We sell survey and surveillance drones to crews who carry their gear on foot. They need a folding four-rotor camera drone that comes out of a shoulder case and flies within a minute.

1. Volume is 2,000 a year. Factory cost should stay under 400 euros with battery, tooling apart.
2. Ready to fly, it weighs no more than 900 g.
3. It flies for half an hour on one charge. Plan on a mean draw of 130 W. Our chargers serve 15.4 V packs.
4. Folded with its propellers on, it fits a compartment of 320 by 250 by 130 mm. Folding takes no tools.
5. It carries 7.5 N of thrust at each rotor, and a hand pushing with 30 N at a motor in the folding direction, either way. No arm may fold in flight.
6. It carries the 4K camera module we already buy: a 17.5 mm square body, a 12.9 mm lens barrel, 12 g. The picture stays level when the drone tilts 30° to either side, and the view can be steadied by 20° to left and right. The pilot can look from straight down to 30° above the horizon.
7. On flat ground with the power off, the camera touches nothing.
8. It takes our satellite receiver (34 mm square) and our radio board (26 mm square, holes on a 20 mm square).
9. The user changes the battery by hand. A workshop changes a propeller blade with hand tools.
10. It works outdoors in dry weather only.
11. We build small moulded instruments and assemble them by hand with a small crew. Our moulder can't fill an edge thinner than 0.5 mm.

**Design reasoning**

**What half an hour asks for**

At 130 W, half an hour takes 65 Wh. Four pouch cells of 5 Ah at 15.4 V hold 77 Wh, or 35 minutes to empty, and weigh 288 g. That is a third of the allowed mass, so the cells set the layout. At 900 g each rotor lifts 2.2 N in the hover.

Large slow rotors hover cheaply. I choose 237 mm over the tips, with the motors 231 mm apart fore and aft and about 301 mm across. The front and rear discs then overlap by 6 mm in plan, so I set the front pods 24 mm higher. Rotors in one plane with a 10 mm gap would have to shrink to 221 mm. That takes 13 % of the disc area and costs about 7 % more hover power. Longer arms would cure it too, but they lengthen the folded drone.

**Folding past each other**

Unplugged arms would pack smallest, but they leave loose pieces and need a connector for three motor phases at 12 A. I hinge them. The front arms swing back 122° along the body. The rear ones swing forward 130° and have to pass under the open front arms. On an upright hinge the rear hub's top would travel at 75 mm, while the underside of the front tube lies at 56 mm. So the rear hinge axes lean 14°, and the rear motors dip as they come forward.

One-piece propellers don't fit. A folded front motor sits 112 mm behind the drone's middle, so a blade laid aft makes the package about 374 mm long, and one laid across makes it about 336 mm wide. Each blade therefore gets its own pivot, 10 mm from the rotor axis.

**Keeping an arm open**

A locking lever can be forgotten. I use a spring and face cam inside each knuckle, which draw the arm open over its last 28°. An arm that isn't home is plainly folded. The motor's peak reaction of 0.13 N·m and some drag try to fold a front arm with 0.16 N·m. The cam rises 1.8 mm in 34°, or 3.0 mm per radian. A spring of 1.6 mm wire gives 96 N at the stop and 168 N at the crest, hence 0.29 and 0.51 N·m. Friction apart, the user needs 0.51/0.1415 = 3.6 N at the motor.

The cam is sintered steel and the follower is 42CrMo4, both blackened. The cam's hexagon plugs into the body. A 4 mm shoulder screw closes each knuckle, so every arm is a finished unit before it meets the body. Full thrust bends the rear hinge with 7.5 × 0.1485 = 1.1 N·m. Hexagon and screw head lie 22 mm apart and take about 50 N each.

**Arms and motors**

The arms are 13 mm carbon-fibre tubes with a 0.8 mm wall, rolled with fibres along and round them. A 30 N push at 118 mm from the rear socket's mouth gives 3,540/88 = 40 MPa, which is low for such a tube: it bears several hundred. Tubes of 6061-T6 would cost less but weigh about 16 g more over four arms, and the missed mass outweighs the cost. Sockets and pods are PA6-GF30, moulded with a slide for the tube's seat, then bonded and pinned. One pod serves all four arms, and one front tube serves both sides.

I buy wound stators and magnet rings as sets and turn the bases and bells from aluminium. At 900 g a hovering rotor needs about 17 W at the shaft if it reaches 60 % of the ideal. At 4,300 to 5,300 rpm that is 0.03 to 0.04 N·m, against 0.07 lasting and 0.13 peak. Two 684 bearings carry the shaft, and the clip under it holds the thrust. Two M2 screws under the hub plate take the 0.13 N·m at 13 N each.

The blades are PA6-GF30 too. The moulder's limit gives them a 0.5 mm trailing edge, bevelled from 0.85 mm.

**A body round the battery**

Carbon plates on pillars need no moulds but many screws and a separate cover. At 2,000 a year I mould the main body, lower hull and belly cover in PA6-GF30 with walls of 1.3 to 2.2 mm, and let them form the battery bay, hinge lugs and stops. The top shell is PC-ABS, so the satellite receiver sees only plastic above it.

The cells' middle lies 16 mm aft of the drone's middle and gives 4,700 g·mm. A gimbal of about 80 g, 92 mm ahead, gives 7,400. These two alone put the centre of mass about 3 mm ahead, so the front rotors carry a little more; the balance of the whole drone is to be weighed. The pack slides in at the tail. Two acetal latches hold it, each pressed in against 3 to 5 N. Its 60 A plug covers four motors at 12 A and 3 A for the rest. Four millimetres stay free above the cells for swelling.

The motor board lies face down in the belly, with its lands open until the belly cover goes on. An aluminium spreader lies on its back, and a blower sends air along it. Dry weather allows open inlets. The flight board floats on four silicone dampers above the bay.

**A camera that may fall limp**

Two axes would keep the horizon but leave yaw twitches in the picture, so I use three bought direct-drive motors of 0.008 N·m lasting torque. In level flight the largest steady load is on roll: the 9 g pitch motor sits 17.5 mm off the axis and gives 0.0015 N·m, about 0.002 with its arm. The commanded ranges are ±25° in yaw and ±35° in roll, and the pitch axis travels from -135° to +45°.

With the power off, the farthest thing that can swing down is the lead loop beside the pitch motor, 28 mm from the roll axis. I put that axis 32 mm above the ground, on legs under the front pods and feet under the tail. The die-cast camera housing is also the module's heat sink. The gimbal hangs on four dampers, each with a loose nylon pin that catches it in a hard landing.

**Leads, assembly and service**

Three phase leads run inside each tube and leave at the socket's heel. They are set to a coil in the tube, so that it gives and takes slack as the arm folds, and are bonded at both ends so no joint is pulled.

Arms, gimbal and boards are built as units. The flight electronics, gimbal and front arms go on the main body, then the lower hull, the motor board and the rear arms. The leads are soldered and plugged in on the open board before the belly cover closes it. The top shell follows, then the battery and propellers. To change a blade, one pulls its clip and its pin and slides the blade out.

**Check against the brief**

1. Cost: not costed, so the limit of 400 euros isn't shown to be kept. Part prices and assembly hours at 2,000 a year have to be added up before release. The shared pod and moulded-in hinges and stops serve it; the carbon tubes add to it.
2. Mass: missed. My estimate is 1,009 g, 12 % over. Before release 109 g must go. They have to be found in the mouldings, the motors' turned parts and the gimbal, at some cost in stiffness. A new weight list must still show that so much can go. None of this is in the model yet: it still has the mouldings, turned parts and gimbal before lightening.
3. Flight time: missed by a little. Power grows with mass to the power 1.5, so 130 W becomes 154.3 W, and 77 Wh lasts 29.9 minutes with nothing in reserve. The cure is to reach 900 g, where the same pack lasts 35 minutes. The supply is 15.4 V as asked.
4. Folded size: met, at about 275 by 210 by 110 mm with the rear blades laid back beside the body, against 320 by 250 by 130. Arms and blades fold by hand, without tools.
5. Loads: the tubes hold in bending. A 30 N push puts about 180 N on an open front arm's stop (4.2 N·m at 23 mm). The lightened stops and hinge lugs, and the carbon tubes at their pins and where they rest on the body when folded, are to be tested at that push and at full thrust. The detent holds 1.8 times the folding torque: met.
6. Camera: met, with ±35° roll for the 30° asked, ±25° yaw for the 20°, and the full pitch range. The module's 12.9 mm barrel sits in a 13 mm bore. Once the nose dips by more than 15°, the view no longer reaches 30° above the horizon. That stays open: if the buyer needs this view in fast flight, the pitch range must grow. Rolled one way by hand, the roll arm meets the yaw arm at 49°. Whether the front propellers enter the picture when the camera looks up depends on the lens, and is to be tested.
7. Ground clearance: met on flat ground, by 4 mm less the dampers' sag, which the safety pins limit to about 2 mm. Tall grass will touch the camera.
8. Receiver and radio board: met for the radio, on its 20 mm square of holes. Both have their own standoffs on the roof. The receiver's 34 mm have room, but its standoffs assume holes on a 27.6 mm square, which the buyer has yet to confirm.
9. Battery and blade changes: met. A motor change needs soldering.
10. Dry weather: no seals are needed. The body isn't sealed against rain. Whether the motor board and the radio stay cool enough on a hot day has still to be worked out, and measured in a long hover.
11. Edge limit: met, at 0.5 mm, which is blunter than I'd like for the rotor's efficiency.

Three habits remain for the user. The blades must be laid together before their arm folds, the rear arms must fold before the front ones, and the drone must be lifted to fold it, because the rear pods dip up to 16 mm below the feet on their way. I haven't shown that it flies within a minute of leaving its case: unfolding, start-up and the satellite fix must be timed together.

design.py (build123d, millimetres) builds the pieces and their assembly, and ends with product, the parts list, where each made piece names the folder of its shop programs. Its other words: bodies: what moves as one, the first standing still; joins: how the copies of a body hold; joints: a tree, each at 0 in the pose drawn; stops: copies that meet at the end of a range; followers: pushed along until they touch; springs: their two ends; cables: drawn only; order: each copy with the way it comes from, and how far; show: about six seconds of the product at work; yearly: how many are made in a year; spec: the ratings, loads, sizes and flows of such a product; drives: what moves each axis; tools: tool points with their payload; balances: it walks, flies, swims or balances. Part 1 of 4:

FILE: design.py
"""Folding camera quadcopter: x to the right, y to the nose, z up, the origin on the floor amid the motors."""

import functools
import math

from build123d import *


# ---------------------------------------------------------------- mouldings and their screws
WALL, DRAFT, FINE_DRAFT, LEAD_IN = 1.5, 1, 0.6, 0.3
BOSS_D, PILOT_D, CLEAR_D, HEAD_ROOM_D = 4.8, 1.75, 2.4, 4.8  # for 2.2 mm thread-forming screws
M2_CLEAR_D, SCREW_L, LONG_SCREW_L = 2.2, 6.5, 9.5
CORNER_R, ROOT_FILLET = WALL / 2, 0.5  # inside corners between walls, and at the roots of ribs and bosses

# ---------------------------------------------------------------- body
# Right half from nose to tail: the main body's edge, the top shell's rim, the crease between its bevel and its crown.
PLAN = [((0, 124), (0, 122), (0, 120)),
        ((10, 123.7), (9.5, 121.8), (9, 119.8)),
        ((19, 122), (18, 120.2), (17, 118.3)),
        ((26, 117.3), (25, 115.6), (23.5, 114)),
        ((33, 109.5), (31.5, 108.2), (30, 106.5)),
        ((39, 101.5), (37.5, 100.5), (35.5, 99)),
        ((42, 96), (40.3, 95.3), (37.5, 94.5)),
        ((43.6, 88), (41.8, 87.7), (37.8, 87.5)),
        ((44.7, 68), (43, 68), (37.6, 68)),
        ((44.5, 48), (42.8, 48), (36.5, 48)),
        ((43.8, 38), (41.3, 38), (34.5, 38)),
        ((43.2, 28), (36.6, 28), (31, 28)),
        ((42.6, 17), (33.6, 17), (28.6, 17)),
        ((42.3, 0), (33, 0), (27.8, 0)),
        ((41.8, -18), (32.5, -18), (27.2, -18)),
        ((38.4, -34), (31.4, -34), (26.3, -34)),
        ((34.2, -50), (29.4, -50), (25, -50)),
        ((31, -61), (27.3, -60.5), (23.3, -59.5)),
        ((27.8, -68), (24.8, -65.5), (21.5, -63)),
        ((21, -71.3), (19.5, -68), (17.5, -65)),
        ((10, -72.7), (10, -69.2), (9, -66)),
        ((0, -73), (0, -69.5), (0, -66.2))]
EDGE, RIM, CREASE = ([row[k] for row in PLAN] for k in range(3))
Z_BELLY, Z_KEEL, Z_FLOOR, Z_SEAM = 20, 26, 36, 50  # underside, belly cover's rim, bay floor's underside, hull's rim
Z_SKIRT, Z_SHOULDER, Z_ROOF, Z_RIM, Z_LIP = 71, 76.5, 78.5, 80, 81  # heights of the main body
CROWN_Y, CROWN_Z, CROWN_R_ALONG, CROWN_R_ACROSS = 25, 95, 530, 160
SHELL_WALL, SHELL_PLAY, LIP_W = 1.4, 0.15, 1
GATE_TAB_SPOT, GATE_TAB_W, GATE_TAB_Z, GATE_TAB_DRAFT = (RIM[14][0] - SHELL_WALL, RIM[14][1]), 6, Z_RIM - 3, 3  # the shell is gated in the end of a tab, which hangs free under the roof
PANEL = [(0, 110), (10, 109.5), (18, 107.5), (21.5, 101), (21, 87), (19.2, 56), (18, 39), (15, 31.5), (8, 28.8), (0, 28.5)]
PANEL_FADE_Y, PANEL_RISE, PANEL_SLOPE = 112, 1.7, 0.5
U_PATH = [(22, 16.5), (21.5, 1), (20.4, -15), (17.2, -24.8), (10, -29.8), (0, -31)]
U_SLOT_W, U_STRIP_W, U_BEAD_W, U_FLANGE_W, U_FLANGE_T = 5.2, 4.8, 2.4, 8, 1.1
HULL_HALF, BAY_HALF, HULL_FRONT, HULL_REAR, HULL_CORNER = 26.5, 24.9, 52, -68.5, 6
NOSE_SCREWS, WAIST_SCREWS, TAIL_SCREW, TAIL_SEAT_Z = [(34, 80)], [(29.6, 9)], (0, -54), Z_RIM + 0.6  # the top shell's screws
WAIST_BOSS_Z, SHELL_PILOT_L = Z_RIM - 2.5, 5.7  # under the bevel the bosses reach down into the roof, which leaves a full wall over their holes
TAIL_BOSS_Z, TAIL_INSERT_D, TAIL_INSERT_L, DRIVER_HOLE_D = TAIL_SEAT_Z + 1.2, 3, 4, 4  # its driver comes up through the empty battery bay
HULL_SCREWS, EAR_T, SPIGOT_H = [(29, 47), (29, -2), (28.6, -54)], 3.5, 1
BELLY_SCREWS, BELLY_SEAT_Z, BELLY_CORNER_R = [(22, 45), (22, -11), (22, -50)], Z_KEEL - 2.8, 0.7
REAR_FEET, FOOT_D, FOOT_TAPER, PAD_D, PAD_T = [(15, -59)], 12.5, 6.5, 7, 2
FRONT_WIRE_Y, REAR_WIRE_Y, ROOF_WIRE_HOLE, NOSE_WIRE_HOLE = 40, -31.5, (20.5, 40), (16, 64)
FRONT_WIRE_Z, REAR_WIRE_Z, SLEEVE_D, SLEEVE_BORE, SLEEVE_FLANGE_D, SLEEVE_X = 61.5, 30.8, 5.8, 4.8, 7.2, (23.8, 24.6, 26.5)
STOP_LUG = [(50.5, 61), (44.2, 69)]  # the free corners of the lug that stops a front arm
STOP_GUSSET_Y, STOP_GUSSET_T, WEB_T, DECK_CORNER_R = 57, 1.6, 1.4, 0.7  # a second gusset lies in line with the lug's front

# ---------------------------------------------------------------- folding arms; u runs along the arm from its hinge, v toward the tube
TUBE_D, TUBE_WALL, TUBE_BORE, TUBE_OFFSET, TUBE_START, TUBE_PIN_IN, TUBE_PIN_D = 13, 0.8, 13.15, 8.5, 8, 7, 2.05
SOCKET_H, KNUCKLE_R, SOCKET_BEVEL, WIRE_WAY_D, WIRE_WAY_V, GUIDE_U = 17, 7.5, 2.6, SLEEVE_D + 0.04, 10.3, 3.8
BUSH_D, BUSH_L, BUSH_FLANGE_D, BUSH_FLANGE_T = 5.5, 3, 9.5, 0.75
AXLE_D, AXLE_L, AXLE_HEAD_D, AXLE_HEAD_H = 4, 16, 7, 3  # ISO 7379 shoulder screw
LUG_T, LUG_R, LUG_BORE, LUG_PLAY = 4, 6.2, AXLE_HEAD_D + 0.1, 0.1  # the lower lug steadies the screw's head, and carries none of the spring's force
FORK_TOP, FORK_BOTTOM = SOCKET_H / 2 + 0.25, -SOCKET_H / 2 - BUSH_FLANGE_T
Z_FRONT, LUG_FACE = Z_SKIRT - FORK_TOP, FORK_BOTTOM - LUG_PLAY
FRONT = dict(hinge=(37, 29, Z_FRONT), heading=33.7, lean=0, reach=141.5, fold=122, heel=0.2, way_z=0, lands_y=14,
             socket=[(28.5, 0.2), (32, 16.8), (5, 16.8), (5, 4)], pockets=[[(7.5, -3.9), (17, -1.3), (17, 0.5), (7.5, 0.5)]])
REAR = dict(hinge=(36, -22.5, 36.5), heading=-36, lean=14, reach=148.5, fold=130, heel=1, way_z=-2, lands_y=-29.5,
            socket=[(27.5, 0.2), (27.5, 17), (8, 26), (4, 4)], pockets=[[(7.5, -3.9), (16.5, -1.3), (16.5, 0.5), (7.5, 0.5)], [(8.8, 16.5), (19.5, 16.5), (19.5, 18.2), (10, 22.6)]])
FRONT_STOP_Y, REAR_STOP_Y = -9, 20  # ribs that the folded tubes meet
# The greased detent draws an arm open over its last 28 degrees, with 0.29 N m at the stop and 0.51 at the crest;
# the motor's peak reaction and the drag try to fold a front arm with 0.16 N m
CAM_D, CAM_BORE, CAM_T, CAM_RISE, CAM_INNER_R, CAM_DRAFT = 10, 10.15, 2, 1.8, 2.7, 5.5
CAM_SHANK_FLATS, CAM_SHANK_L, CAM_PRESS = 7, 5, 0.06
CAM_CREST, FOLLOWER_CREST, CAM_RAMP, CAM_CLOCK = 31, 4, 34, 63  # degrees: half crests, ramp, crest to follower when open
FOLLOWER_D, FOLLOWER_T, FOLLOWER_BORE, FOLLOWER_KEY_W, FOLLOWER_KEY_R = 9.7, 1.5, 4.2, 2, 6
CAM_LIFT = CAM_RISE * (CAM_CREST + FOLLOWER_CREST + CAM_RAMP - CAM_CLOCK) / CAM_RAMP
FOLLOWER_Z = FORK_TOP - CAM_T - CAM_RISE - CAM_LIFT - FOLLOWER_T
SPRING_SEAT_Z, KEYWAY_Z = -SOCKET_H / 2 + 1.3, FOLLOWER_Z + CAM_LIFT - CAM_RISE - 0.2
HINGE_SPRING = dict(wire=1.6, outer=9.3, active_coils=3, free_length=12.3, fitted_length=round(FOLLOWER_Z - SPRING_SEAT_Z, 2))

# ---------------------------------------------------------------- pods and motors
POD_R, POD_H, POD_SEAT, POD_COLLAR_U, POD_TUBE_U, POD_BAND_R, POD_BAND_L = 16.5, 17, 8, -23, -9, 8.35, 2.7
POD_NECK = [(POD_COLLAR_U + 0.5, 7.8, 7.8), (-20.5, 8.1, 7.9), (-17.5, 9.6, 8.1), (-13.5, 11.8, 8.2), (-8, 13.6, 8.2)]  # u, half width, half height
POD_SCREWS, POD_FLOOR, LAMP_SPOT, LAMP_D = [(0, 12.8), (0, -12.8)], 2, (-4.5, 0), 3.05
COVER_T, LEG_U, LEG_TOP, LEG_TIP = 3.5, 6.5, (14, 11), (10, 7.5)
ANTENNA, LEG_R, LEG_WALL = (4.6, 0.8, 32), 2.6, 1.3
MOTOR_BOLT_R, MOTOR_LEAD_R, MOTOR_LEAD_D = 8, 9.5, 4.5  # four M2 on a 16 mm circle
BASE_D, BASE_T, STATOR_STEP_D, STATOR_BORE, STATOR_D, STATOR_Z, STATOR_H = 27, 3, 13, 11, 22, 5.8, 8
BEARING_D, BEARING_W, BEARING_LIP_D, SHAFT_D = 9, 4, 7.8, 4  # 684 bearings
BASE_H = STATOR_Z + STATOR_H
BEARING_TOP = BASE_H - 1
RING_D, RING_BORE, RING_H = 26.4, 22.6, 9
STATOR_SEAT_D, RING_SEAT_D, RING_LEDGE = STATOR_BORE - 0.04, RING_D + 0.04, 0.6  # with room for glue
BELL_D, BELL_SKIRT_Z, BELL_ROOF_Z, BELL_H, BELL_BOSS_D = 28, 3.6, 16.4, 19.4, 20
BELL_VENTS, BELL_VENT_D, BELL_VENT_Z = 8, 1.5, 15.35
COLLAR_D, FLANGE_D, FLANGE_T, SHIM_T, CLIP_T, CLIP_GROOVE_D, SHAFT_TAIL, SHAFT_NOSE = 5.5, 6.6, 1.6, 0.3, 0.6, 3.2, 2.2, 1.6  # the shim is picked for 0.05 of end play

# ---------------------------------------------------------------- propellers; heights from the top of the bell
HUB_L, HUB_W, HUB_PLATE_T, HUB_BASE_H, HUB_BOSS_D, HUB_STOP_D = 41, 14, 2.2, 4.5, 10, 4.6
HUB_SCREW_R, HUB_SCREW_ANGLE, HUB_SCREW_SEAT, HUB_LOBE_W = 4.9, 50, 2, 6.2  # two M2 under the plate drive and brake the propeller
PIVOT_R, PIVOT_D, PIVOT_HEAD_D, PIVOT_HEAD_T = 10, 3, 6, 1
PIVOT_GROOVE_D, PIVOT_CLIP_D, PIVOT_END_Z = 2.3, 6, 0.6  # a DIN 6799 clip under the hub holds each pin
ROOT_R, ROOT_T, ROOT_L, ROOT_FLARE, WASHER_T, BLADE_PLAY = 4.5, 3.4, 14, 24, 0.3, 0.2
HUB_WING_Z = HUB_BASE_H - HUB_PLATE_T
BLADE_Z = HUB_BASE_H + WASHER_T + ROOT_T / 2
HUB_PLATE_Z = BLADE_Z + ROOT_T / 2 + BLADE_PLAY + WASHER_T
BLADE_WALL, BLADE_BEVEL, BLADE_LAND = 0.85, 0.8, 0.5  # the nose is round; the trailing edge is bevelled from the least wall to the least land that fills
ROOT_LINE = ROOT_R - math.tan(math.radians(ROOT_FLARE))  # half width of the flare at the pivot
# Distance from the pivot, trailing edge, leading edge, thickness, angle
BLADE = [*((r, -ROOT_LINE - r * math.tan(math.radians(ROOT_FLARE)), ROOT_LINE + r * math.tan(math.radians(ROOT_FLARE)), 2.2, 0) for r in (-1, 3, 7, 11)),
         (16, -10.7, 10.9, 2.1, 9), (22, -11.8, 11.6, 2, 18), (29, -11.8, 11.2, 1.8, 21), (37, -11.2, 10.4, 1.7, 21), (47, -10.3, 9.4, 1.6, 19.5), (60, -9.1, 8.1, 1.4, 16),
         (75, -7.7, 6.7, 1.3, 13.5), (90, -6.5, 5.5, 1.2, 11.5), (100, -5.5, 4.6, 1.1, 10.5), (105, -4.8, 4.1, 1.1, 10), (109.5, -4.2, 3.7, 1.1, 9.5)]
BLADE_L, BLADE_TIP_R = 108.5, 3.9
BLADE_SWING = 180 - ROOT_FLARE - math.degrees(math.asin((ROOT_LINE * math.cos(math.radians(ROOT_FLARE)) + HUB_STOP_D / 2) / PIVOT_R))

# ---------------------------------------------------------------- battery
PACK_HALF, PACK_FRONT, PACK_WALL, PACK_SEAM_Z = 24.5, 35, 1.1, 61
PACK_BOTTOM, PACK_TOP = Z_FLOOR + WALL + 0.05, Z_ROOF - 0.3
PACK_TAIL, PACK_CORNER_Y, PACK_CORNER_R = EDGE[-1][1], -70.5, PACK_WALL / 2
CELLS, CELLS_REAR = (45.5, 87, 34.4), -59.8  # 4 mm stay free above them, for a swelling of 12 %
LATCH_Y, LATCH_W, LATCH_Z, LATCH_H, LATCH_L, LATCH_TRAVEL, LATCH_PLAY = -65, 6.4, 54, 20, 9, 2, 0.2
BUTTON_H, BUTTON_OUT, FINGER_ROOM = 11, 3.5, 6.2
HOOK_H, HOOK_BACK, HOOK_OUT, HOOK_PLAY = 3.7, 0.3, 1.8, 0.3  # a hook above and one below the button, so that a press doesn't rock the latch
LATCH_POCKET_Z, LATCH_SEAT_X, LATCH_GUIDE_X = 2, 10, 17.1
LATCH_SPRING = dict(wire=0.45, outer=3.8, active_coils=11, free_length=20, fitted_length=PACK_HALF + LATCH_POCKET_Z - LATCH_SEAT_X)
CELL_PAD_T, TAB_X, TAB_Z, TAP_Z = 1, 6.6, 53.5, 67
BUFFER, BUFFER_X, BUFFER_GAP = (5, 3, 8), 15, 2  # foam that keeps the pack against its hooks
BUFFER_Y = PACK_FRONT - 0.2 + BUFFER_GAP - BUFFER[1] / 2
PLUG_Z, PLUG_W, PLUG_T, PLUG_H, PLUG_PLAY = 44.5, 22, 6, 7, 0.2
DATA_BLADE_X, POWER_BLADES_X, PIN_PITCH, DATA_PIN_D, POWER_PIN_D, PIN_PLAY = 1.7, (4.2, 6.6, 9), 3, 0.5, 1, 0.3
POWER_BUTTON_D, POWER_BUTTON_L = 6, 4

# ---------------------------------------------------------------- boards
MOTOR_BOARD, MOTOR_BOARD_Y, MOTOR_BOARD_Z = (38, 100, 1.6), -2, 31.2  # its back is up; parts, sockets and lands face the belly cover
MOTOR_BOARD_SCREWS = [(15.3, 31.5), (15.3, -48.3)]
LEAD_LAND_X, LEAD_PITCH, PLUG_Y = 17, 9, PACK_FRONT + 3.2
SOCKETS = {"motor board harness": (0, 44.4), "blower": (11.4, 44.4), "front lamp": (15, 38.4), "rear lamp": (7.9, (FRONT["lands_y"] + REAR["lands_y"]) / 2),
           "flight harness": (19.4, -4), "satellite": (0.3, 15.4), "radio": (10.5, 15.4), "gimbal": (-9.6, 15.4), "ranger": (-19.4, 0.7), "port": (-19.4, -8.7)}
THERMAL_PAD_T, SPREADER_T, SPREADER_SHOULDER_D = 0.5, 0.8, 6.6
SPREADER_Z = MOTOR_BOARD_Z + THERMAL_PAD_T
FLIGHT_BOARD, FLIGHT_BOARD_Y, FLIGHT_BOARD_Z = (46, 62, 1.2), -12, 84
FLIGHT_DAMPERS, BALL_NECK_D, BALL_FLANGE_D, BALL_FLANGE_T, BALL_D, BALL_H = [(19.3, 15.3), (19.3, -39.3)], 3, 5, 1, 6.5, 3
CUP_Z, CUP_T = FLIGHT_BOARD_Z - BALL_H, 1.2  # the top of the cups in the roof that hold these dampers, and their floor
GNSS_Y, GNSS_W, GNSS_SCREWS = 42, 34, [(13.8, 55.8), (13.8, 28.2)]
RADIO_Y, MODULE_W, MODULE_Z, STACK_PITCH = 85, 26, 84, 20  # bought boards have a 20 mm square of holes
SHIELD, RADIO_SPREADER_T = (14.5, 22, 2), 1.5
RADIO_SPREADER_CORNERS = [(10.4, 52.5), (12.2, 67), (15.6, 71), (15.6, 99.5)]
FINS, FINS_Y = dict(thickness=0.3, pitch=2.1, height=18, count=10, length=17), 54  # they hang through the roof, in the air that the blower draws
FINS_W = (FINS["count"] - 1) * FINS["pitch"]
STEREO_X, STEREO_Y, STEREO_Z, STEREO_LENS_D, STEREO_SCREWS = 13, 115, 74.8, 4.8, [(7, 109.5)]
RANGER_Y, PORT_Z, PORT_SCREWS = -61.4, 30.4, [(10.5, -61)]
BLOWER_W, BLOWER_T = 25, 7
BLOWER_Y, BLOWER_Z = HULL_FRONT - 2 - BLOWER_T / 2, Z_ROOF - 0.5 - BLOWER_W  # its middle, and its outlet below

# ---------------------------------------------------------------- gimbal
GIMBAL_Y, GIMBAL_Z, GIMBAL_PLATE_Z, GIMBAL_SHEET, GIMBAL_BEND_R = 92, 32, 70, 2, 3  # the camera and its arms clear the ground at any angle
GIMBAL_MOTOR_D, GIMBAL_MOTOR_H, GIMBAL_BOLT_R, GIMBAL_BORE, GIMBAL_ARM_W = 19, 11, 6, 4, 12
DAMPERS, DAMPER_NECK_D, DAMPER_LIP_T = [(20, 74), (20, 103)], 5, 1.2
SAFETY_PIN_D, SAFETY_GROOVE_D, SAFETY_HEAD_D, SAFETY_SLACK = 2, 1.4, 7, 2  # a pin hangs free in each damper, and catches the gimbal before the damper pulls out
SAFETY_HEAD_Z, SAFETY_CLIP_Z = Z_RIM + DAMPER_LIP_T, GIMBAL_PLATE_Z - DAMPER_LIP_T - SAFETY_SLACK - CLIP_T
ROLL_FACE_Y, PITCH_FACE_X = 58.5, 12  # where the roll motor meets the yaw arm, and the pitch motor the camera
YAW_FACE_Z = GIMBAL_PLATE_Z - GIMBAL_MOTOR_H
CAMERA, CAMERA_R, CAMERA_LEFT, CAMERA_WALL, LENS_D, HOOD_D, HOOD_Y = (28, 24), 5, -15, 1.1, 13, 17, 17.5
CAMERA_SCREWS, CAMERA_SEAT, CAMERA_THREAD_L, CAST_DRAFT, CORE_DRAFT, CAST_R = [(-9.4, 7.4), (-9.4, -7.4)], 1.5, 3.5, 1.5, 3, 0.8
SENSOR_BLOCK, CAMERA_PAD_T = (17.5, -5.5, 3), 2.5  # the module's square body: its side, back and front
ARM_CABLE_HOLE, CONTROLLER_Z = 8.5, GIMBAL_PLATE_Z + 4


# ================================================================ places
def both(spots):
    """Spots on the right with their twins on the left."""
    return [(side * spot[0], *spot[1:]) for spot in spots for side in (1, -1)]


def ring_of(count, radius, start=0):
    return [(radius * math.cos(a), radius * math.sin(a)) for a in (math.radians(start + 360 * k / count) for k in range(count))]


def square_of(pitch, y):
    return both([(pitch / 2, y + pitch / 2), (pitch / 2, y - pitch / 2)])


def at(place, *xyz):
    return tuple((place * Pos(*xyz)).position)


def way(place, *xyz):
    return tuple((place * Pos(*xyz)).position - place.position)


class Arm:
    """One arm's frames. hand: the side of the hinge that the tube lies on; spin: 1 anticlockwise from above."""

    def __init__(self, name, sizes, side, hub_angle, blade_angles):
        self.name, self.sizes, self.side, self.blade_angles = name, sizes, side, blade_angles
        self.hand = self.spin = side if sizes is FRONT else -side
        x, y, z = sizes["hinge"]
        heading, roll = 90 - side * (90 - sizes["heading"]), self.hand * sizes["lean"]
        self.hinge = Pos(side * x, y, z) * Rot(0, 0, heading) * Rot(roll, 0, 0)
        self.folded = self.hinge * Rot(0, 0, -self.hand * sizes["fold"])
        self.cam = self.hinge * Rot(0, 0, -self.hand * CAM_CLOCK) * Pos(0, 0, FORK_TOP)
        self.guide = self.hinge * Pos(GUIDE_U, self.hand * WIRE_WAY_V, sizes["way_z"]) * Rot(0, 90, 0)
        self.tube = self.hinge * Pos(TUBE_START, self.hand * TUBE_OFFSET, 0)
        self.pod = self.hinge * Pos(sizes["reach"], self.hand * TUBE_OFFSET, 0) * Rot(-roll, 0, 0)
        self.motor = self.pod * Pos(0, 0, POD_SEAT)
        self.bell = self.motor * Rot(0, 0, hub_angle - heading)
        self.hub = self.bell * Pos(0, 0, BELL_H)
        self.pivots = [self.hub * Rot(0, 0, turn) * Pos(PIVOT_R, 0, 0) for turn in (0, 180)]
        self.blades = [pivot * Pos(0, 0, BLADE_Z) * Rot(0, 0, self.spin * lead) for pivot, lead in zip(self.pivots, blade_angles)]

    def folded_flank(self, y):
        """How near the folded tube comes to the middle of the body at y."""
        start, along = Vector(at(self.folded, 0, self.hand * TUBE_OFFSET, 0)), Vector(way(self.folded, 1, 0, 0))
        return abs((start + along * ((y - start.Y) / along.Y)).X) - TUBE_D / 2


ARMS = [Arm("front right", FRONT, 1, 117, (8.5, 3)), Arm("front left", FRONT, -1, 63, (8.5, 3)),
        Arm("rear right", REAR, 1, 63, (2, 8.5)), Arm("rear left", REAR, -1, 117, (2, 8.5))]
FRONT_ARMS, REAR_ARMS = ARMS[:2], ARMS[2:]


# ================================================================ features that mouldings share
def slope(degrees):
    return math.tan(math.radians(degrees))


def posts(spots, z0, z1, d, draft=DRAFT):
    """Round bosses or core pins, d across at z0 and narrowing toward z1."""
    narrow = d - 2 * abs(z1 - z0) * slope(draft)
    planes = [Plane((x, y, z0), z_dir=(0, 0, z1 - z0)) for x, y in spots]
    return [Solid.make_cone(d / 2, narrow / 2, abs(z1 - z0), plane) if draft else Solid.make_cylinder(d / 2, abs(z1 - z0), plane) for plane in planes]


def pilots(spots, z0, z1):
    """Deep, drafted holes for thread-forming screws."""
    return posts(spots, z0, z1, PILOT_D + 0.05, FINE_DRAFT)


def inset(corners, by):
    """A polygon with each side moved inward: by one distance, or by one for each side."""
    sides = list(zip(corners, [*corners[1:], corners[0]]))
    turn = math.copysign(1, sum(a[0] * b[1] - b[0] * a[1] for a, b in sides))
    lines = []
    for (a, b), d in zip(sides, by if isinstance(by, list) else [by] * len(sides)):
        nx, ny = turn * (a[1] - b[1]) / math.dist(a, b), turn * (b[0] - a[0]) / math.dist(a, b)
        lines.append((nx, ny, nx * a[0] + ny * a[1] + d))
    return [((c * e - b * f) / (a * e - b * d), (a * f - c * d) / (a * e - b * d)) for (a, b, c), (d, e, f) in zip([lines[-1], *lines], lines)]


def stack(*levels):
    """A faceted solid through polygons (corners, z)."""
    return Solid.make_loft([Wire.make_polygon([(x, y, z) for x, y in corners]) for corners, z in levels], ruled=True)


def rib(corners, z0, z1, draft=FINE_DRAFT):
    """A drafted prism, full size at z0."""
    return stack((corners, z0), (inset(corners, abs(z1 - z0) * slope(draft)), z1))


def pocket_core(corners, z0, z1):
    """What forms a pocket that is open at z0, with rounded corners."""
    core = rib(corners, z0, z1)
    return core.fillet(ROOT_FILLET, core.edges().filter_by(lying_at(z0), reverse=True))


def span(x0, x1, y0, y1):
    return [(x0, y0), (x1, y0), (x1, y1), (x0, y1)]


def inside_corners(shape):
    """The edges at which two faces meet in a sharp inside corner."""
    sides = {}
    for face in shape.faces():
        for edge in face.edges():
            sides.setdefault(edge, []).append((face.normal_at(edge @ 0.5), edge % 0.5))
    return ShapeList(edge for edge, met in sides.items() if len(met) == 2 and met[0][0].cross(met[1][0]).dot(met[0][1]) < -0.1)


def lying_at(*heights):
    """Picks the edges that lie level at one of these heights."""
    return lambda edge: any(all(abs((edge @ t).Z - z) < 0.01 for t in (0, 0.5, 1)) for z in heights)


def pair(*solids):
    """Features on the right with their twins on the left."""
    return [twin for solid in solids for twin in (solid, solid.mirror(Plane.YZ))]


def turned(profile):
    """A solid of revolution about z from (radius, z) corners."""
    return Solid.revolve(Face(Wire.make_polygon([(r, 0, z) for r, z in profile])), 360, Axis.Z)


def sleeve(outer, bore, z0, z1):
    return turned([(bore / 2, z0), (outer / 2, z0), (outer / 2, z1), (bore / 2, z1)])


def shrunk(half, by):
    """The right half of a smooth outline, moved inward."""
    padded = [(-half[1][0], half[1][1]), *half, (-half[-2][0], half[-2][1])]
    moved = []
    for a, p, b in zip(padded, half, padded[2:]):
        along = ((Vector(p) - Vector(a)).normalized() / math.dist(a, p) + (Vector(b) - Vector(p)).normalized() / math.dist(p, b)).normalized()
        moved.append((p[0] + by * along.Y, p[1] - by * along.X))
    return moved


def outline(half, z, pace=RIM):
    """A smooth closed outline from its right half; outlines of one pace loft without twist."""
    close = lambda points: [*points[::-1], *((-x, y) for x, y in points[1:-1])]
    marks, steps = close(pace), [0]
    for a, b in zip(marks, [*marks[1:], marks[0]]):
        steps.append(steps[-1] + math.dist(a, b))
    return Wire([Edge.make_spline([(x, y, z) for x, y in close(half)], periodic=True, parameters=steps)])


def flank(feet, heads, z0, z1, pace=RIM):
    """A solid from z0 to z1 whose side runs straight through the points feet and heads."""
    level = lambda z: [tuple(f[k] + (h[k] - f[k]) * (z - f[2]) / (h[2] - f[2]) for k in (0, 1)) for f, h in zip(feet, heads)]
    return Solid.make_loft([outline(level(z), z, pace) for z in (z0, z1)], ruled=True)


# ================================================================ top shell and inlay
def crown_height(x, y):
    reach = CROWN_R_ALONG - x ** 2 / (2 * CROWN_R_ACROSS)
    return CROWN_Z - CROWN_R_ALONG + math.sqrt(reach ** 2 - (y - CROWN_Y) ** 2)


@functools.cache
def crown(depth):
    """All that lies more than depth under the doubly curved top."""
    half = 60
    edge_z = crown_height(half, CROWN_Y) - depth
    left, peak, right = (-half, CROWN_Y, edge_z), (0, CROWN_Y, 2 * (CROWN_Z - depth) - edge_z), (half, CROWN_Y, edge_z)
    section = Wire([Edge.make_bezier(left, peak, right), *Wire.make_polygon([right, (half, CROWN_Y, Z_FLOOR), (-half, CROWN_Y, Z_FLOOR), left], close=False).edges()])
    axis = Axis((0, CROWN_Y, CROWN_Z - CROWN_R_ALONG), (1, 0, 0))
    return Solid.revolve(Face(section).rotate(axis, -15), 30, axis)


def shell_form(depth, z0=Z_RIM, panel=True, r=0.0):
    """The top shell's outside, or what lies depth inside it: bevel, crown and raised panel, their creases rounded with r."""
    rounded = lambda form: form.solid().fillet(r, form.faces().sort_by(Axis.Z)[-1].edges()) if r else form
    feet = [(x, y, Z_RIM) for x, y in shrunk(RIM, 1.15 * depth)]
    heads = [(x, y, crown_height(*c)) for (x, y), c in zip(shrunk(CREASE, 1.15 * depth), CREASE)]
    dome = rounded(flank(feet, heads, z0, CROWN_Z + 0.5) & crown(depth))
    if not panel:
        return dome
    feet = [(x, y, crown_height(*p)) for (x, y), p in zip(shrunk(PANEL, 0.6 * depth), PANEL)]
    heads = [(x, y, f[2] + 1) for (x, y), f in zip(shrunk(PANEL, 0.6 * depth + PANEL_SLOPE), feet)]
    fade = Axis((0, PANEL_FADE_Y, crown_height(0, PANEL_FADE_Y)), (-1, 0, 0))
    raised = crown(depth).rotate(fade, math.degrees(PANEL_RISE / (PANEL_FADE_Y - PANEL[-1][1])))
    return dome + rounded(flank(feet, heads, Z_RIM + 2.5 - depth / 4, CROWN_Z + 2.2, PANEL) & raised)


def gate_tab_plan(length, play=0.0):
    """From the inner face of the shell's tab outward."""
    x, y = GATE_TAB_SPOT
    return inset(span(x, x + length, y - GATE_TAB_W / 2, y + GATE_TAB_W / 2), -play)


def gate_tab(z):
    """The tab down to z; its outer face runs on from the rim."""
    flare = shrunk(RIM, (z - Z_RIM) * slope(DRAFT))
    return rib(gate_tab_plan(3), Z_RIM, z, GATE_TAB_DRAFT) & Solid.make_loft([outline(RIM, Z_RIM), outline(flare, z)], ruled=True)


def u_band(width):
    """The inlay's U as an upright prism."""
    path = Edge.make_spline([Vector(p) for p in [*U_PATH, *((-x, y) for x, y in U_PATH[-2::-1])]])
    sides = [[path.position_at(k / 24) + path.tangent_at(k / 24).cross(Vector(0, 0, 1)) * side * width / 2 for k in range(25)] for side in (1, -1)]
    ends = [Edge.make_three_point_arc(sides[0][k], path.position_at(t) + path.tangent_at(t) * out * width / 2, sides[1][k]) for k, t, out in ((0, 0, -1), (-1, 1, 1))]
    return Solid.extrude(Face(Wire([*map(Edge.make_spline, sides), *ends])).moved(Pos(0, 0, Z_RIM + 1)), (0, 0, 20))


def make_top_shell():
    with BuildPart() as shell:
        add(shell_form(0))
        add(shell_form(SHELL_WALL, Z_RIM - 1, r=SHELL_WALL / 2), mode=Mode.SUBTRACT)
        add(u_band(U_SLOT_W), mode=Mode.SUBTRACT)
        add(gate_tab(GATE_TAB_Z))
        # screw bosses
        within = shell_form(SHELL_WALL / 2, WAIST_BOSS_Z - 0.5, False)
        for spots, z, boss_d, hole_d, depth in ((both(NOSE_SCREWS), Z_RIM, BOSS_D + 0.3, PILOT_D, SHELL_PILOT_L), (both(WAIST_SCREWS), WAIST_BOSS_Z, BOSS_D + 0.3, PILOT_D, SHELL_PILOT_L),
                                                ([TAIL_SCREW], TAIL_BOSS_Z, 2 * TAIL_INSERT_D + 0.2, TAIL_INSERT_D, TAIL_INSERT_L + 0.5)):
            add([boss & within for boss in posts(spots, CROWN_Z, z, boss_d)])
            add(posts(spots, z, z + depth, hole_d, 0), mode=Mode.SUBTRACT)
    return shell.part


def make_inlay():
    with BuildPart() as inlay:
        add(u_band(U_FLANGE_W) & crown(SHELL_WALL))  # flange under the shell
        add(u_band(U_STRIP_W) & crown(0.5))
        add(u_band(U_BEAD_W) & crown(-0.2))
        add(crown(SHELL_WALL + U_FLANGE_T), mode=Mode.SUBTRACT)
    return inlay.part


# ================================================================ main body, lower hull, belly cover
def deck_form(depth, z0=Z_SKIRT, z1=Z_LIP):
    """The main body's skirt and shoulders, or what lies depth inside them."""
    knee, lip, knee_z = shrunk(EDGE, 0.25 + depth), shrunk(RIM, depth - LIP_W - SHELL_PLAY), Z_SHOULDER - 0.7 * depth
    share = (z1 - knee_z) / (Z_LIP - 0.7 * depth - knee_z)
    top = [(k[0] + (p[0] - k[0]) * share, k[1] + (p[1] - k[1]) * share) for k, p in zip(knee, lip)]
    return Solid.make_loft([outline(shrunk(EDGE, depth), z0), outline(knee, knee_z), outline(top, z1)], ruled=True)


def bay_form(half, rear, z0, z1, draft=FINE_DRAFT, rear_r=0.0):
    """The plan of the battery bay and belly, half wide at z0; it narrows toward z1 by the draft."""
    def level(z):
        step = abs(z - z0) * slope(draft)
        front, x = HULL_FRONT - HULL_HALF + half - step, half - step
        plan = Face(Wire.make_polygon([(a, b, z) for a, b in span(-x, x, rear + step, front)]))
        plan = plan.fillet_2d(HULL_CORNER - HULL_HALF + x, plan.vertices().group_by(Axis.Y)[-1])
        return (plan.fillet_2d(rear_r - step, plan.vertices().group_by(Axis.Y)[0]) if rear_r else plan).outer_wire()
    return Solid.make_loft([level(z0), level(z1)], ruled=True)


def bay_core(z):
    """The battery bay from the seam to its floor or roof at z, with rounded corners."""
    with BuildPart() as core:
        add(bay_form(BAY_HALF, -90, Z_SEAM, z))
        fillet(core.edges().filter_by(lying_at(z)), CORNER_R)
    return core.part


def cam_shank(length, more=0.0):
    """The fixed cam's hexagonal shank, which is also its pocket."""
    return rib(ring_of(6, (CAM_SHANK_FLATS + more) / math.sqrt(3), 30), 0, length, 0)


def stop_lug_plan():
    """The lug ahead of the right front socket; its first side is the stop face."""
    hinge, v = FRONT_ARMS[0].hinge, FRONT["socket"][1][1] + 0.05 - (Z_FRONT - Z_SKIRT) * -slope(FINE_DRAFT)
    root = at(hinge, 17.5, v, 0)[:2]
    return [root, at(hinge, 29, v, 0)[:2], *STOP_LUG, (root[0], STOP_LUG[1][1])]


def latch_slot(up):
    """In the bay's walls above or below their seam: an open-ended slot for the battery's button and a fingertip, and a notch for the hook."""
    hook_end = LATCH_Z + up * LATCH_H / 2
    catch = LATCH_Y - HOOK_BACK - HOOK_PLAY - abs(hook_end - Z_SEAM) * slope(3)
    return (rib(span(-30, 30, HULL_REAR - 8, LATCH_Y + FINGER_ROOM), Z_SEAM, LATCH_Z + up * (BUTTON_H / 2 + 0.5), 3)
            + rib(span(-29, 29, catch, LATCH_Y + LATCH_W / 2 + 1), Z_SEAM, hook_end + up * 0.6, 3))


def bay_mouth():
    """The ends of the lower bay walls lean forward, so that the mould can shut on them."""
    return rib(span(-30, 30, HULL_REAR - 8, HULL_REAR + 0.9), Z_SEAM, Z_FLOOR + WALL, 3)


def wire_notches(y, z, rim):
    """A round-ended notch in each side wall, open toward the rim, for the sleeve round an arm's leads."""
    r, mouth = SLEEVE_D / 2 + 0.02, SLEEVE_D / 2 + 0.02 + (z - rim) * slope(3)
    left, right = (23, y - r, z), (23, y + r, z)
    notch = Wire([Edge.make_three_point_arc(left, (23, y, z + r), right), *Wire.make_polygon([right, (23, y + mouth, rim), (23, y - mouth, rim), left], close=False).edges()])
    return pair(Solid.extrude(Face(notch), (4.5, 0, 0)))


def stereo_holes():
    return [Solid.make_cylinder(STEREO_LENS_D / 2 + 0.15, 8, Plane((x, STEREO_Y + 4, STEREO_Z), z_dir=(0, 1, 0))) for x in (STEREO_X, -STEREO_X)]


def tied_post(x, y, z0, z1, d):
    """A screw column that runs with its full width into the bay's right wall, d across at z0."""
    def level(z):
        r = d / 2 - abs(z - z0) * slope(FINE_DRAFT)
        a, b = (x, y - r, z), (x, y + r, z)
        return Wire([Edge.make_three_point_arc(a, (x + r, y, z), b), *Wire.make_polygon([b, (BAY_HALF, y + r, z), (BAY_HALF, y - r, z), a], close=False).edges()])
    return Solid.make_loft([level(z0), level(z1)], ruled=True)


def make_main_body():
    hinge_x, hinge_y, _ = FRONT["hinge"]
    top, low, lug = Z_ROOF + 0.5, Z_SKIRT - 1, stop_lug_plan()
    lug_x, lug_y = (size + way_out * (top - Z_SKIRT) * slope(FINE_DRAFT) for size, way_out in zip(lug[-1], (-1, 1)))
    web = lambda x0, x1, y, z, t=WEB_T: rib(span(x0, x1, y - t / 2, y + t / 2), top, z)
    # walls of the battery bay with their screw columns, the gussets of the stop lugs, and the ribs that stop the folded arms
    walls = [bay_form(HULL_HALF + (top - Z_SEAM) * slope(FINE_DRAFT), HULL_REAR - 0.3, top, Z_SEAM), *pair(*(tied_post(x, y, top, Z_SEAM, BOSS_D + 0.9) for x, y in HULL_SCREWS)),
             *pair(*(web(37, 43.4, y, Z_FRONT + 2, STOP_GUSSET_T) for y in (STOP_GUSSET_Y, lug_y - STOP_GUSSET_T / 2)))]
    stop, stop_x = web(26, 45, FRONT_STOP_Y, Z_FRONT - 2, 1.8), FRONT_ARMS[0].folded_flank(FRONT_STOP_Y)
    tube_room = stack(*((span(stop_x + x, 50, FRONT_STOP_Y - 2, FRONT_STOP_Y + 2), z) for x, z in ((-0.08, Z_FRONT - 2.5), (0.03, Z_SKIRT - 1.5), (2.4, Z_SKIRT + 1))))
    with BuildPart() as hollow:  # under the roof, between its bosses and ribs
        add(deck_form(WALL, low, Z_ROOF))
        add(walls + posts(both([(hinge_x, hinge_y)]), top, low, 2 * LUG_R - 0.8) + pair(stop, tied_post(*WAIST_SCREWS[0], top, WAIST_BOSS_Z - WALL, BOSS_D + 2.8)), mode=Mode.SUBTRACT)
        add(pair(*(web(26, x, y, low) for x, y in ((34, hinge_y - 3), (34, hinge_y + 3), (45, HULL_SCREWS[0][1]), (45, 17), (45, -24), (45, -38)))), mode=Mode.SUBTRACT)
        add(pair(web(28, 45, 88.7, Z_SKIRT + 3), rib(span(lug_x, 45, HULL_SCREWS[0][1], lug_y), top, low)), mode=Mode.SUBTRACT)
    with BuildPart() as body:
        add(deck_form(0))
        add(hollow.part, mode=Mode.SUBTRACT)
        add([wall.split(Plane.XY.offset(Z_SKIRT + 0.1), Keep.BOTTOM) for wall in walls + pair(stop - tube_room)])
        add(pair(rib(lug, Z_SKIRT, Z_FRONT - 2) + stack((lug, Z_SKIRT), (inset(lug, [0.1, 0.6, 0.6, 0.1, 0.1]), Z_SKIRT + 2))))  # stop lugs of the front arms
        corners = inside_corners(body.part).filter_by_position(Axis.X, -43.6, 43.6)
        fillet(corners.filter_by(lying_at(Z_SKIRT, WAIST_BOSS_Z - WALL, Z_FRONT + 2), reverse=True), DECK_CORNER_R)
        seat = Solid.extrude(Face(outline(shrunk(RIM, -SHELL_PLAY), Z_ROOF)), (0, 0, Z_LIP + 1 - Z_ROOF))  # the top shell's seat, and the slot for its tab
        add(seat & (slab(100, 300, Z_RIM, Z_LIP + 1) + rib(gate_tab_plan(3, 0.25), Z_RIM, Z_ROOF)), mode=Mode.SUBTRACT)
        add(posts(both(HULL_SCREWS), Z_SEAM, Z_SEAM - SPIGOT_H, BOSS_D - 0.6, 0))
        add(bay_core(Z_ROOF), mode=Mode.SUBTRACT)
        # guides of the blower
        x, y = BLOWER_W / 2 + 0.1, BLOWER_Y - BLOWER_T / 2 - 0.1
        guide = [(x - 2, y - 1.4), (x + 1.4, y - 1.4), (x + 1.4, HULL_FRONT - 1), (x, HULL_FRONT - 1), (x, y), (x - 2, y)]
        add(pair(rib(guide, top, BLOWER_Z + 5.5)))
        # standoffs and damper cups on the roof
        standoffs = both(STEREO_SCREWS + GNSS_SCREWS) + square_of(STACK_PITCH, RADIO_Y)
        add(posts(standoffs, Z_RIM, MODULE_Z, BOSS_D) + posts(both(FLIGHT_DAMPERS), Z_RIM, CUP_Z, BALL_FLANGE_D + 3.2) + posts([TAIL_SCREW], Z_RIM, TAIL_BOSS_Z, HEAD_ROOM_D + 2.6))
        fillet(inside_corners(body.part).filter_by(GeomType.CIRCLE).filter_by(lying_at(Z_RIM)), ROOT_FILLET)
        add(posts(standoffs, Z_ROOF, MODULE_Z, PILOT_D, 0), mode=Mode.SUBTRACT)
        add(posts(both(FLIGHT_DAMPERS), Z_ROOF, CUP_Z - CUP_T, BALL_FLANGE_D + 0.6) + posts(both(FLIGHT_DAMPERS), Z_ROOF, CUP_Z, BALL_NECK_D, 0), mode=Mode.SUBTRACT)
        add(posts([TAIL_SCREW], Z_ROOF, TAIL_SEAT_Z, HEAD_ROOM_D), mode=Mode.SUBTRACT)
        # holes and cores
        add(posts(both(WAIST_SCREWS), Z_RIM, WAIST_BOSS_Z, BOSS_D + 0.1) + posts([*both(NOSE_SCREWS + WAIST_SCREWS), TAIL_SCREW], WAIST_BOSS_Z - WALL, Z_RIM + 3, CLEAR_D, 0), mode=Mode.SUBTRACT)
        add(rib(span(-FINS_W / 2 - 0.5, FINS_W / 2 + 0.5, FINS_Y - 0.3, FINS_Y + FINS["length"] + 0.3), Z_ROOF, Z_RIM), mode=Mode.SUBTRACT)
        add(posts(both(DAMPERS), Z_ROOF, Z_RIM, DAMPER_NECK_D, 0) + posts(both([ROOF_WIRE_HOLE]), Z_ROOF, Z_RIM, 7, 0) + posts(both([NOSE_WIRE_HOLE]), Z_ROOF, Z_RIM, 6, 0), mode=Mode.SUBTRACT)
        add(posts(both(HULL_SCREWS[:2]), Z_RIM, Z_SEAM + 11, 3, FINE_DRAFT), mode=Mode.SUBTRACT)
        add(pilots(both(HULL_SCREWS[:2]), Z_SEAM - SPIGOT_H, Z_SEAM + 6.5) + pilots(both(HULL_SCREWS[2:]), Z_SEAM - SPIGOT_H, Z_SEAM + 7.5), mode=Mode.SUBTRACT)
        add([cam_shank(CAM_SHANK_L + 1.2, -CAM_PRESS).moved(arm.cam) for arm in FRONT_ARMS], mode=Mode.SUBTRACT)
        add(pair(pocket_core(lug_core(), Z_FRONT - 2, Z_SKIRT + 0.4)), mode=Mode.SUBTRACT)
        # air inlets, cable notches, latch and lens openings
        add([rib(span(x - 1.6, x + 1.6, HULL_FRONT - 3.5, HULL_FRONT + 2), Z_SEAM, Z_ROOF - 4.5, 2) for x in (-7.5, -2.5, 2.5, 7.5)], mode=Mode.SUBTRACT)
        add(wire_notches(FRONT_WIRE_Y, FRONT_WIRE_Z, Z_SEAM), mode=Mode.SUBTRACT)
        add([latch_slot(1), *stereo_holes()], mode=Mode.SUBTRACT)
    return body.part


def lug_core():
    return [(45, 56.6), (49.3, 59.4), (45, 64.8)]


def fork_plan(centre, y0, y1, z0, z1):
    """A hinge lug on the right, from the wall between y0 and y1 round the hinge, full size at z0."""
    x, y = centre
    nose = [(x + LUG_R * math.cos(math.radians(a)), y + LUG_R * math.sin(math.radians(a))) for a in (-75, 0, 75)]
    def level(z):
        step = abs(z - z0) * slope(DRAFT)
        a, b, c = ((x + (p[0] - x) * (1 - step / LUG_R), y + (p[1] - y) * (1 - step / LUG_R), z) for p in nose)
        return Wire([Edge.make_three_point_arc(a, b, c), *Wire.make_polygon([c, (BAY_HALF + 0.5, y1 - step, z), (BAY_HALF + 0.5, y0 + step, z), a], close=False).edges()])
    return Solid.make_loft([level(z0), level(z1)], ruled=True)


def rear_slab(z0, z1):
    """What lies between two levels of the right rear hinge."""
    return Solid.make_box(60, 60, z1 - z0, Plane((-30, -30, z0))).moved(REAR_ARMS[0].hinge)

def make_lower_hull():
    front, rear, floor_top = FRONT["hinge"][:2], REAR_ARMS[0], Z_FLOOR + WALL
    heel = at(rear.hinge, REAR["socket"][2][0], -REAR["socket"][2][1], 0)
    with BuildPart() as hull:
        add(bay_form(HULL_HALF, HULL_REAR, Z_SEAM, Z_KEEL))
        # hinge lugs, screw ears and the ribs that stop the rear arms
        add(pair(fork_plan(front, REAR_STOP_Y - 5, front[1] + 8, Z_SEAM, Z_SEAM - LUG_T)))
        add(pair(fork_plan(at(rear.hinge, 0, 0, FORK_TOP + 2)[:2], -27.5, -13, Z_SEAM, Z_SEAM - 10) & rear_slab(FORK_TOP, 25)))
        add(posts(both(HULL_SCREWS), Z_SEAM, Z_SEAM - EAR_T, 6.6))
        stop_x = rear.folded_flank(REAR_STOP_Y) + (Z_SEAM - Z_KEEL) * slope(FINE_DRAFT) - 0.12
        add(pair(rib(span(25.5, stop_x, REAR_STOP_Y - 1, REAR_STOP_Y + 1), Z_SEAM, Z_KEEL)))
        axis = Vector(way(rear.hinge, 0, 0, 1))  # the open stop leans with the hinge, so that the arm slides in along it
        add(pair(stack(*((span(25.5, heel[0] - 0.04 + (z - heel[2]) * axis.X / axis.Z, heel[1] - w, heel[1] + w), z) for z, w in ((Z_SEAM, 1.5), (Z_FLOOR - 3, 1.3))))))
        fillet(inside_corners(hull.part), ROOT_FILLET)
        add(posts(both([front]), Z_SEAM, Z_FRONT + LUG_FACE, 2 * LUG_R - 0.6))
        # battery bay above the floor; below it the motor board's room, with the bosses for that board, the port and the belly cover
        add([bay_core(floor_top), bay_form(BAY_HALF - 0.2, HULL_REAR + 1.8, Z_KEEL, Z_FLOOR)], mode=Mode.SUBTRACT)
        add(pair(*(rib(span(x, BAY_HALF + 0.3, y - 1.8, y + 1.8), Z_FLOOR, Z_KEEL) for x, y in BELLY_SCREWS)))
        add(posts(both(MOTOR_BOARD_SCREWS), Z_FLOOR, SPREADER_Z + SPREADER_T, SPREADER_SHOULDER_D))
        bosses = ((both(MOTOR_BOARD_SCREWS), MOTOR_BOARD_Z), (both(PORT_SCREWS), PORT_Z), (both(BELLY_SCREWS), Z_KEEL - 1.2))
        add([boss for spots, z in bosses for boss in posts(spots, Z_FLOOR, z, BOSS_D)])
        corners = inside_corners(hull.part).filter_by_position(Axis.Z, Z_KEEL + 1, Z_FLOOR + 0.1).filter_by_position(Axis.X, -BAY_HALF, BAY_HALF)
        fillet(corners.filter_by(lying_at(SPREADER_Z + SPREADER_T), reverse=True), ROOT_FILLET)
        add([hole for spots, z in bosses for hole in pilots(spots, z, Z_FLOOR + 0.6)], mode=Mode.SUBTRACT)
        with BuildSketch(Plane.XY.offset(Z_FLOOR)):  # a slot that braces the battery's plug, the way for air and leads, the tail screw's driver hole
            x, back, ahead = PLUG_W / 2 + PLUG_PLAY, PLUG_Y - PLUG_T / 2 - PLUG_PLAY, PLUG_Y + PLUG_T / 2 + PLUG_PLAY
            for right in ([(x - 1.4, 28), (x - 1.4, back), (x, back), (x, ahead)], [(x + 1.8, ahead + WALL), (x + 1.8, 38.6), (18.4, 38.6), (18.4, 37), (23.5, 37), (23.5, 42), (18, 42), (18, 49)]):
                Polygon(*right, *((-a, b) for a, b in right[::-1]), align=None)
            with Locations(TAIL_SCREW):
                Circle(DRIVER_HOLE_D / 2)
        extrude(amount=WALL, mode=Mode.SUBTRACT)
        # the battery's stops, the seats of its buffers and the blower's props
        stop_y, seat_y = PACK_FRONT - (PACK_SEAM_Z - floor_top) * slope(FINE_DRAFT) + 0.02, BUFFER_Y + BUFFER[1] / 2
        add(pair(rib(span(18.5, 22, stop_y, stop_y + WALL), floor_top, floor_top + 6),
                 rib(span(BUFFER_X - BUFFER[0] / 2 - 0.3, BUFFER_X + BUFFER[0] / 2 + 0.3, seat_y, seat_y + WALL), floor_top, floor_top + BUFFER[2] + 1.5)))
        prop = rib(span(BLOWER_W / 2 - 2, BLOWER_W / 2 - 0.4, BLOWER_Y, HULL_FRONT - 1), Z_FLOOR, BLOWER_Z)
        add(pair(prop - rib(span(0, 20, HULL_FRONT - 2.2, HULL_FRONT + 2), BLOWER_Z + 1, Z_SEAM)))
        # holes
        add(posts(both(HULL_SCREWS), Z_SEAM, Z_SEAM - SPIGOT_H - 0.1, BOSS_D - 0.4, 0) + posts(both(HULL_SCREWS), Z_SEAM, Z_SEAM - EAR_T, CLEAR_D, 0), mode=Mode.SUBTRACT)
        add(posts(both([front]), Z_FRONT + LUG_FACE, Z_SEAM - LUG_T, LUG_BORE, 0) + posts(both([front]), Z_FRONT + LUG_FACE, Z_FRONT + LUG_FACE - LEAD_IN, LUG_BORE + 2 * LEAD_IN, 45), mode=Mode.SUBTRACT)
        add([cam_shank(CAM_SHANK_L + 3, -CAM_PRESS).moved(arm.cam) for arm in REAR_ARMS], mode=Mode.SUBTRACT)
        add(pair(pocket_core(span(27.2, 30.8, front[1] - 6, front[1] + 5), Z_SEAM - LUG_T, Z_SEAM - 2), pocket_core(span(27.2, 31.6, -22, -15.4), Z_SEAM, Z_SEAM - 2)), mode=Mode.SUBTRACT)
        add(wire_notches(REAR_WIRE_Y, REAR_WIRE_Z, Z_KEEL), mode=Mode.SUBTRACT)
        add([rib(span(x - w, x + w, HULL_REAR - 1, HULL_REAR + 2.5), Z_KEEL, PORT_Z + 3, 3) for x, w in ((0, 7.4), (-15, 1.8), (15, 1.8), (-20, 1.8), (20, 1.8))], mode=Mode.SUBTRACT)
        add([latch_slot(-1), bay_mouth()], mode=Mode.SUBTRACT)
    return hull.part


def rear_lower_lug():
    """The belly cover's right lug; its sides lean in from the parting, and its upright slot takes the leaning head of the hinge screw."""
    hinge, lean = REAR_ARMS[0].hinge, math.radians(REAR["lean"])
    centre = at(hinge, 0, 0, FORK_BOTTOM - AXLE_HEAD_H / 2)[:2]
    lug = (fork_plan(centre, -28.5, -15, Z_KEEL - 1, Z_KEEL + 6) + fork_plan(centre, -28.5, -15, Z_KEEL - 1, Z_BELLY - 1)) & rear_slab(LUG_FACE - LUG_T, LUG_FACE)
    slot = SlotOverall(LUG_BORE * math.cos(lean) + AXLE_HEAD_H * math.sin(lean), LUG_BORE, rotation=REAR["heading"] + 90)
    return lug - Solid.extrude(slot.face().moved(Pos(*centre, Z_BELLY - 2)), (0, 0, 20))


def make_belly_cover():
    taper = (Z_SEAM - Z_KEEL) * slope(FINE_DRAFT)
    half, floor = HULL_HALF - taper, Z_BELLY + 1.3
    lugs = pair(rear_lower_lug() - Solid.make_box(half + 0.3, 60, 10, Plane((0, -50, Z_KEEL))))
    with BuildPart() as cover:
        add(bay_form(half, HULL_REAR + taper, Z_KEEL, Z_BELLY, 8))
        fillet(cover.edges().group_by(Axis.Z)[0], 1.2)
        add(lugs)
        add(bay_form(half - 1.4, HULL_REAR + taper + 1.4, Z_KEEL, floor, 8), mode=Mode.SUBTRACT)
        # feet, screw wells and the two beams between the lugs
        add(posts(both(REAR_FEET), Z_BELLY, PAD_T, FOOT_D, FOOT_TAPER))
        add(posts(both(BELLY_SCREWS), floor - 0.5, Z_KEEL, HEAD_ROOM_D + 2.4))
        add([rib(span(-half + 1, half - 1, y - 0.6, y + 0.6), floor, floor + 2) for y in (-28, -18)])
        add(posts(both(REAR_FEET), floor, PAD_T + 1.4, FOOT_D - 2.4, FOOT_TAPER), mode=Mode.SUBTRACT)
        fillet(inside_corners(cover.part).filter_by_position(Axis.X, 1.2 - half, half - 1.2), BELLY_CORNER_R)
        add(posts(both(BELLY_SCREWS), Z_BELLY, BELLY_SEAT_Z, HEAD_ROOM_D - 0.2) + posts(both(BELLY_SCREWS), Z_KEEL, Z_KEEL - 1.2, BOSS_D - 0.1, 0), mode=Mode.SUBTRACT)
        add(posts(both(BELLY_SCREWS), Z_BELLY, Z_KEEL, CLEAR_D, 0), mode=Mode.SUBTRACT)
        # air outlets, the range sensor's window and the tail screw's driver hole
        with BuildSketch(Plane.XY.offset(Z_BELLY)):
            with Locations((0, -38), (0, 2)):
                with GridLocations(4.5, 0, 7, 1):
                    SlotOverall(14, 2, rotation=90)
            with Locations((0, RANGER_Y)):
                SlotOverall(10.3, 5.3)
            with Locations(TAIL_SCREW):
                Circle(DRIVER_HOLE_D / 2)
        extrude(amount=floor - Z_BELLY, mode=Mode.SUBTRACT)
    return cover.part


# ================================================================ arm root: socket and detent
def socket_bores(sizes):
    """What the mould's slide forms: the tube's tapered glue seat, and the wire way to the heel."""
    mouth = max(u for u, v in sizes["socket"]) + 3
    wide = TUBE_BORE / 2 + (mouth - TUBE_START) * slope(FINE_DRAFT)
    seat = turned([(0, TUBE_START), (TUBE_BORE / 2, TUBE_START), (wide, mouth), (0, mouth)])
    wires = Solid.make_cylinder(WIRE_WAY_D / 2, TUBE_START - 2, Plane((3, WIRE_WAY_V, sizes["way_z"]), z_dir=(1, 0, 0)))
    return [seat.moved(Pos(0, TUBE_OFFSET, 0) * Rot(0, 90, 0)), wires]


def socket(sizes, hand):
    half, mouth = SOCKET_H / 2, max(u for u, v in sizes["socket"])
    plan = [(1.8, 0.5 - KNUCKLE_R), *sizes["socket"]]
    with BuildPart() as part:
        add(stack((inset(plan, [0.2, 0.2, *[sizes["heel"]] * 3]), -half), (plan, 0), (inset(plan, 0.1), 3.5), (inset(plan, [SOCKET_BEVEL, 0.2, SOCKET_BEVEL, 0.2, 0.2]), half)))
        add(posts([(0, 0)], 0, half, 2 * KNUCKLE_R) + posts([(0, 0)], 0, -half, 2 * KNUCKLE_R))
        with BuildSketch(Plane.YZ.offset(mouth - 5)):  # collar round the tube
            with Locations((TUBE_OFFSET, 0)):
                Circle(8.05)
        extrude(amount=8, taper=1.5)
        add(socket_bores(sizes), mode=Mode.SUBTRACT)
        # spring chamber with its keyways, bush seat, pin hole and cores
        add(posts([(0, 0)], half, half - CAM_T, CAM_BORE, 0) + posts([(0, 0)], half - CAM_T, SPRING_SEAT_Z, CAM_BORE, FINE_DRAFT), mode=Mode.SUBTRACT)
        add(rib(span(-FOLLOWER_KEY_R - 0.25, FOLLOWER_KEY_R + 0.25, -FOLLOWER_KEY_W / 2 - 0.12, FOLLOWER_KEY_W / 2 + 0.12), half, KEYWAY_Z), mode=Mode.SUBTRACT)
        add(posts([(0, 0)], -half, 0, BUSH_D, 0) + posts([(TUBE_START + TUBE_PIN_IN, TUBE_OFFSET)], -half, -5, TUBE_PIN_D, 0), mode=Mode.SUBTRACT)
        add(posts([(0, 0)], half, half - LEAD_IN, CAM_BORE + 2 * LEAD_IN, 45) + posts([(0, 0)], -half, LEAD_IN - half, BUSH_D + 2 * LEAD_IN, 45), mode=Mode.SUBTRACT)
        add([rib(pocket, -half, 4.5) for pocket in sizes["pockets"]], mode=Mode.SUBTRACT)
        if hand < 0:
            mirror(about=Plane.XZ, mode=Mode.REPLACE)
    return part.part


def make_front_right_socket():
    return socket(FRONT, 1)


def make_front_left_socket():
    return socket(FRONT, -1)


def make_rear_right_socket():
    return socket(REAR, -1)


def make_rear_left_socket():
    return socket(REAR, 1)


def lobes(crest, radius, z0, z1):
    """Two face-cam lobes that rise from z0 to crests at z1."""
    def sector(angle, z):
        spot = lambda r, a: (r * math.cos(math.radians(a)), r * math.sin(math.radians(a)), z)
        arc = lambda r, a: Edge.make_three_point_arc(spot(r, a), spot(r, 0), spot(r, -a))
        outer, inner = radius - abs(z - z0) * slope(CAM_DRAFT), CAM_INNER_R + abs(z - z0) * slope(CAM_DRAFT)
        return Wire([arc(outer, -angle), Edge.make_line(spot(outer, angle), spot(inner, angle)), arc(inner, angle), Edge.make_line(spot(inner, -angle), spot(outer, -angle))])
    lobe = Solid.make_loft([sector(crest + CAM_RAMP * (1 - k / 4), z0 + (z1 - z0) * k / 4) for k in range(5)])
    return [lobe, lobe.rotate(Axis.Z, 180)]


def make_fixed_cam(bore=3):  # M3
    with BuildPart() as cam:
        Cylinder(CAM_D / 2, CAM_T, align=(Align.CENTER, Align.CENTER, Align.MAX))
        add(cam_shank(CAM_SHANK_L))
        chamfer(cam.edges().group_by(Axis.Z)[-1], 0.3)
        add(lobes(CAM_CREST, CAM_D / 2 - 0.3, -CAM_T, -CAM_T - CAM_RISE))
        Cylinder(bore / 2, 4 * CAM_SHANK_L, mode=Mode.SUBTRACT)
    return cam.part


def make_cam_follower():
    with BuildPart() as follower:
        with BuildSketch():
            Circle(FOLLOWER_D / 2)
            RectangleRounded(2 * FOLLOWER_KEY_R, FOLLOWER_KEY_W, 0.4)
            Circle(FOLLOWER_BORE / 2, mode=Mode.SUBTRACT)
        extrude(amount=FOLLOWER_T)
        add(lobes(FOLLOWER_CREST, CAM_D / 2 - 0.3, FOLLOWER_T, FOLLOWER_T + CAM_RISE))
    return follower.part


def coil(spring):  # the room that the coil takes
    with BuildPart() as part:
        add(sleeve(spring["outer"], spring["outer"] - 2 * spring["wire"], 0, spring["fitted_length"]))
    return part.part


def make_hinge_spring():
    return coil(HINGE_SPRING)


# ================================================================ tubes, pods, feet
def tube_length(sizes):
    return sizes["reach"] + POD_TUBE_U - TUBE_START


def tube_holes(sizes, hand):
    """Where the two pins go, as (distance along the tube, angle from straight down)."""
    return [(TUBE_PIN_IN, 0), (tube_length(sizes) - TUBE_PIN_IN + 2, -hand * sizes["lean"])]
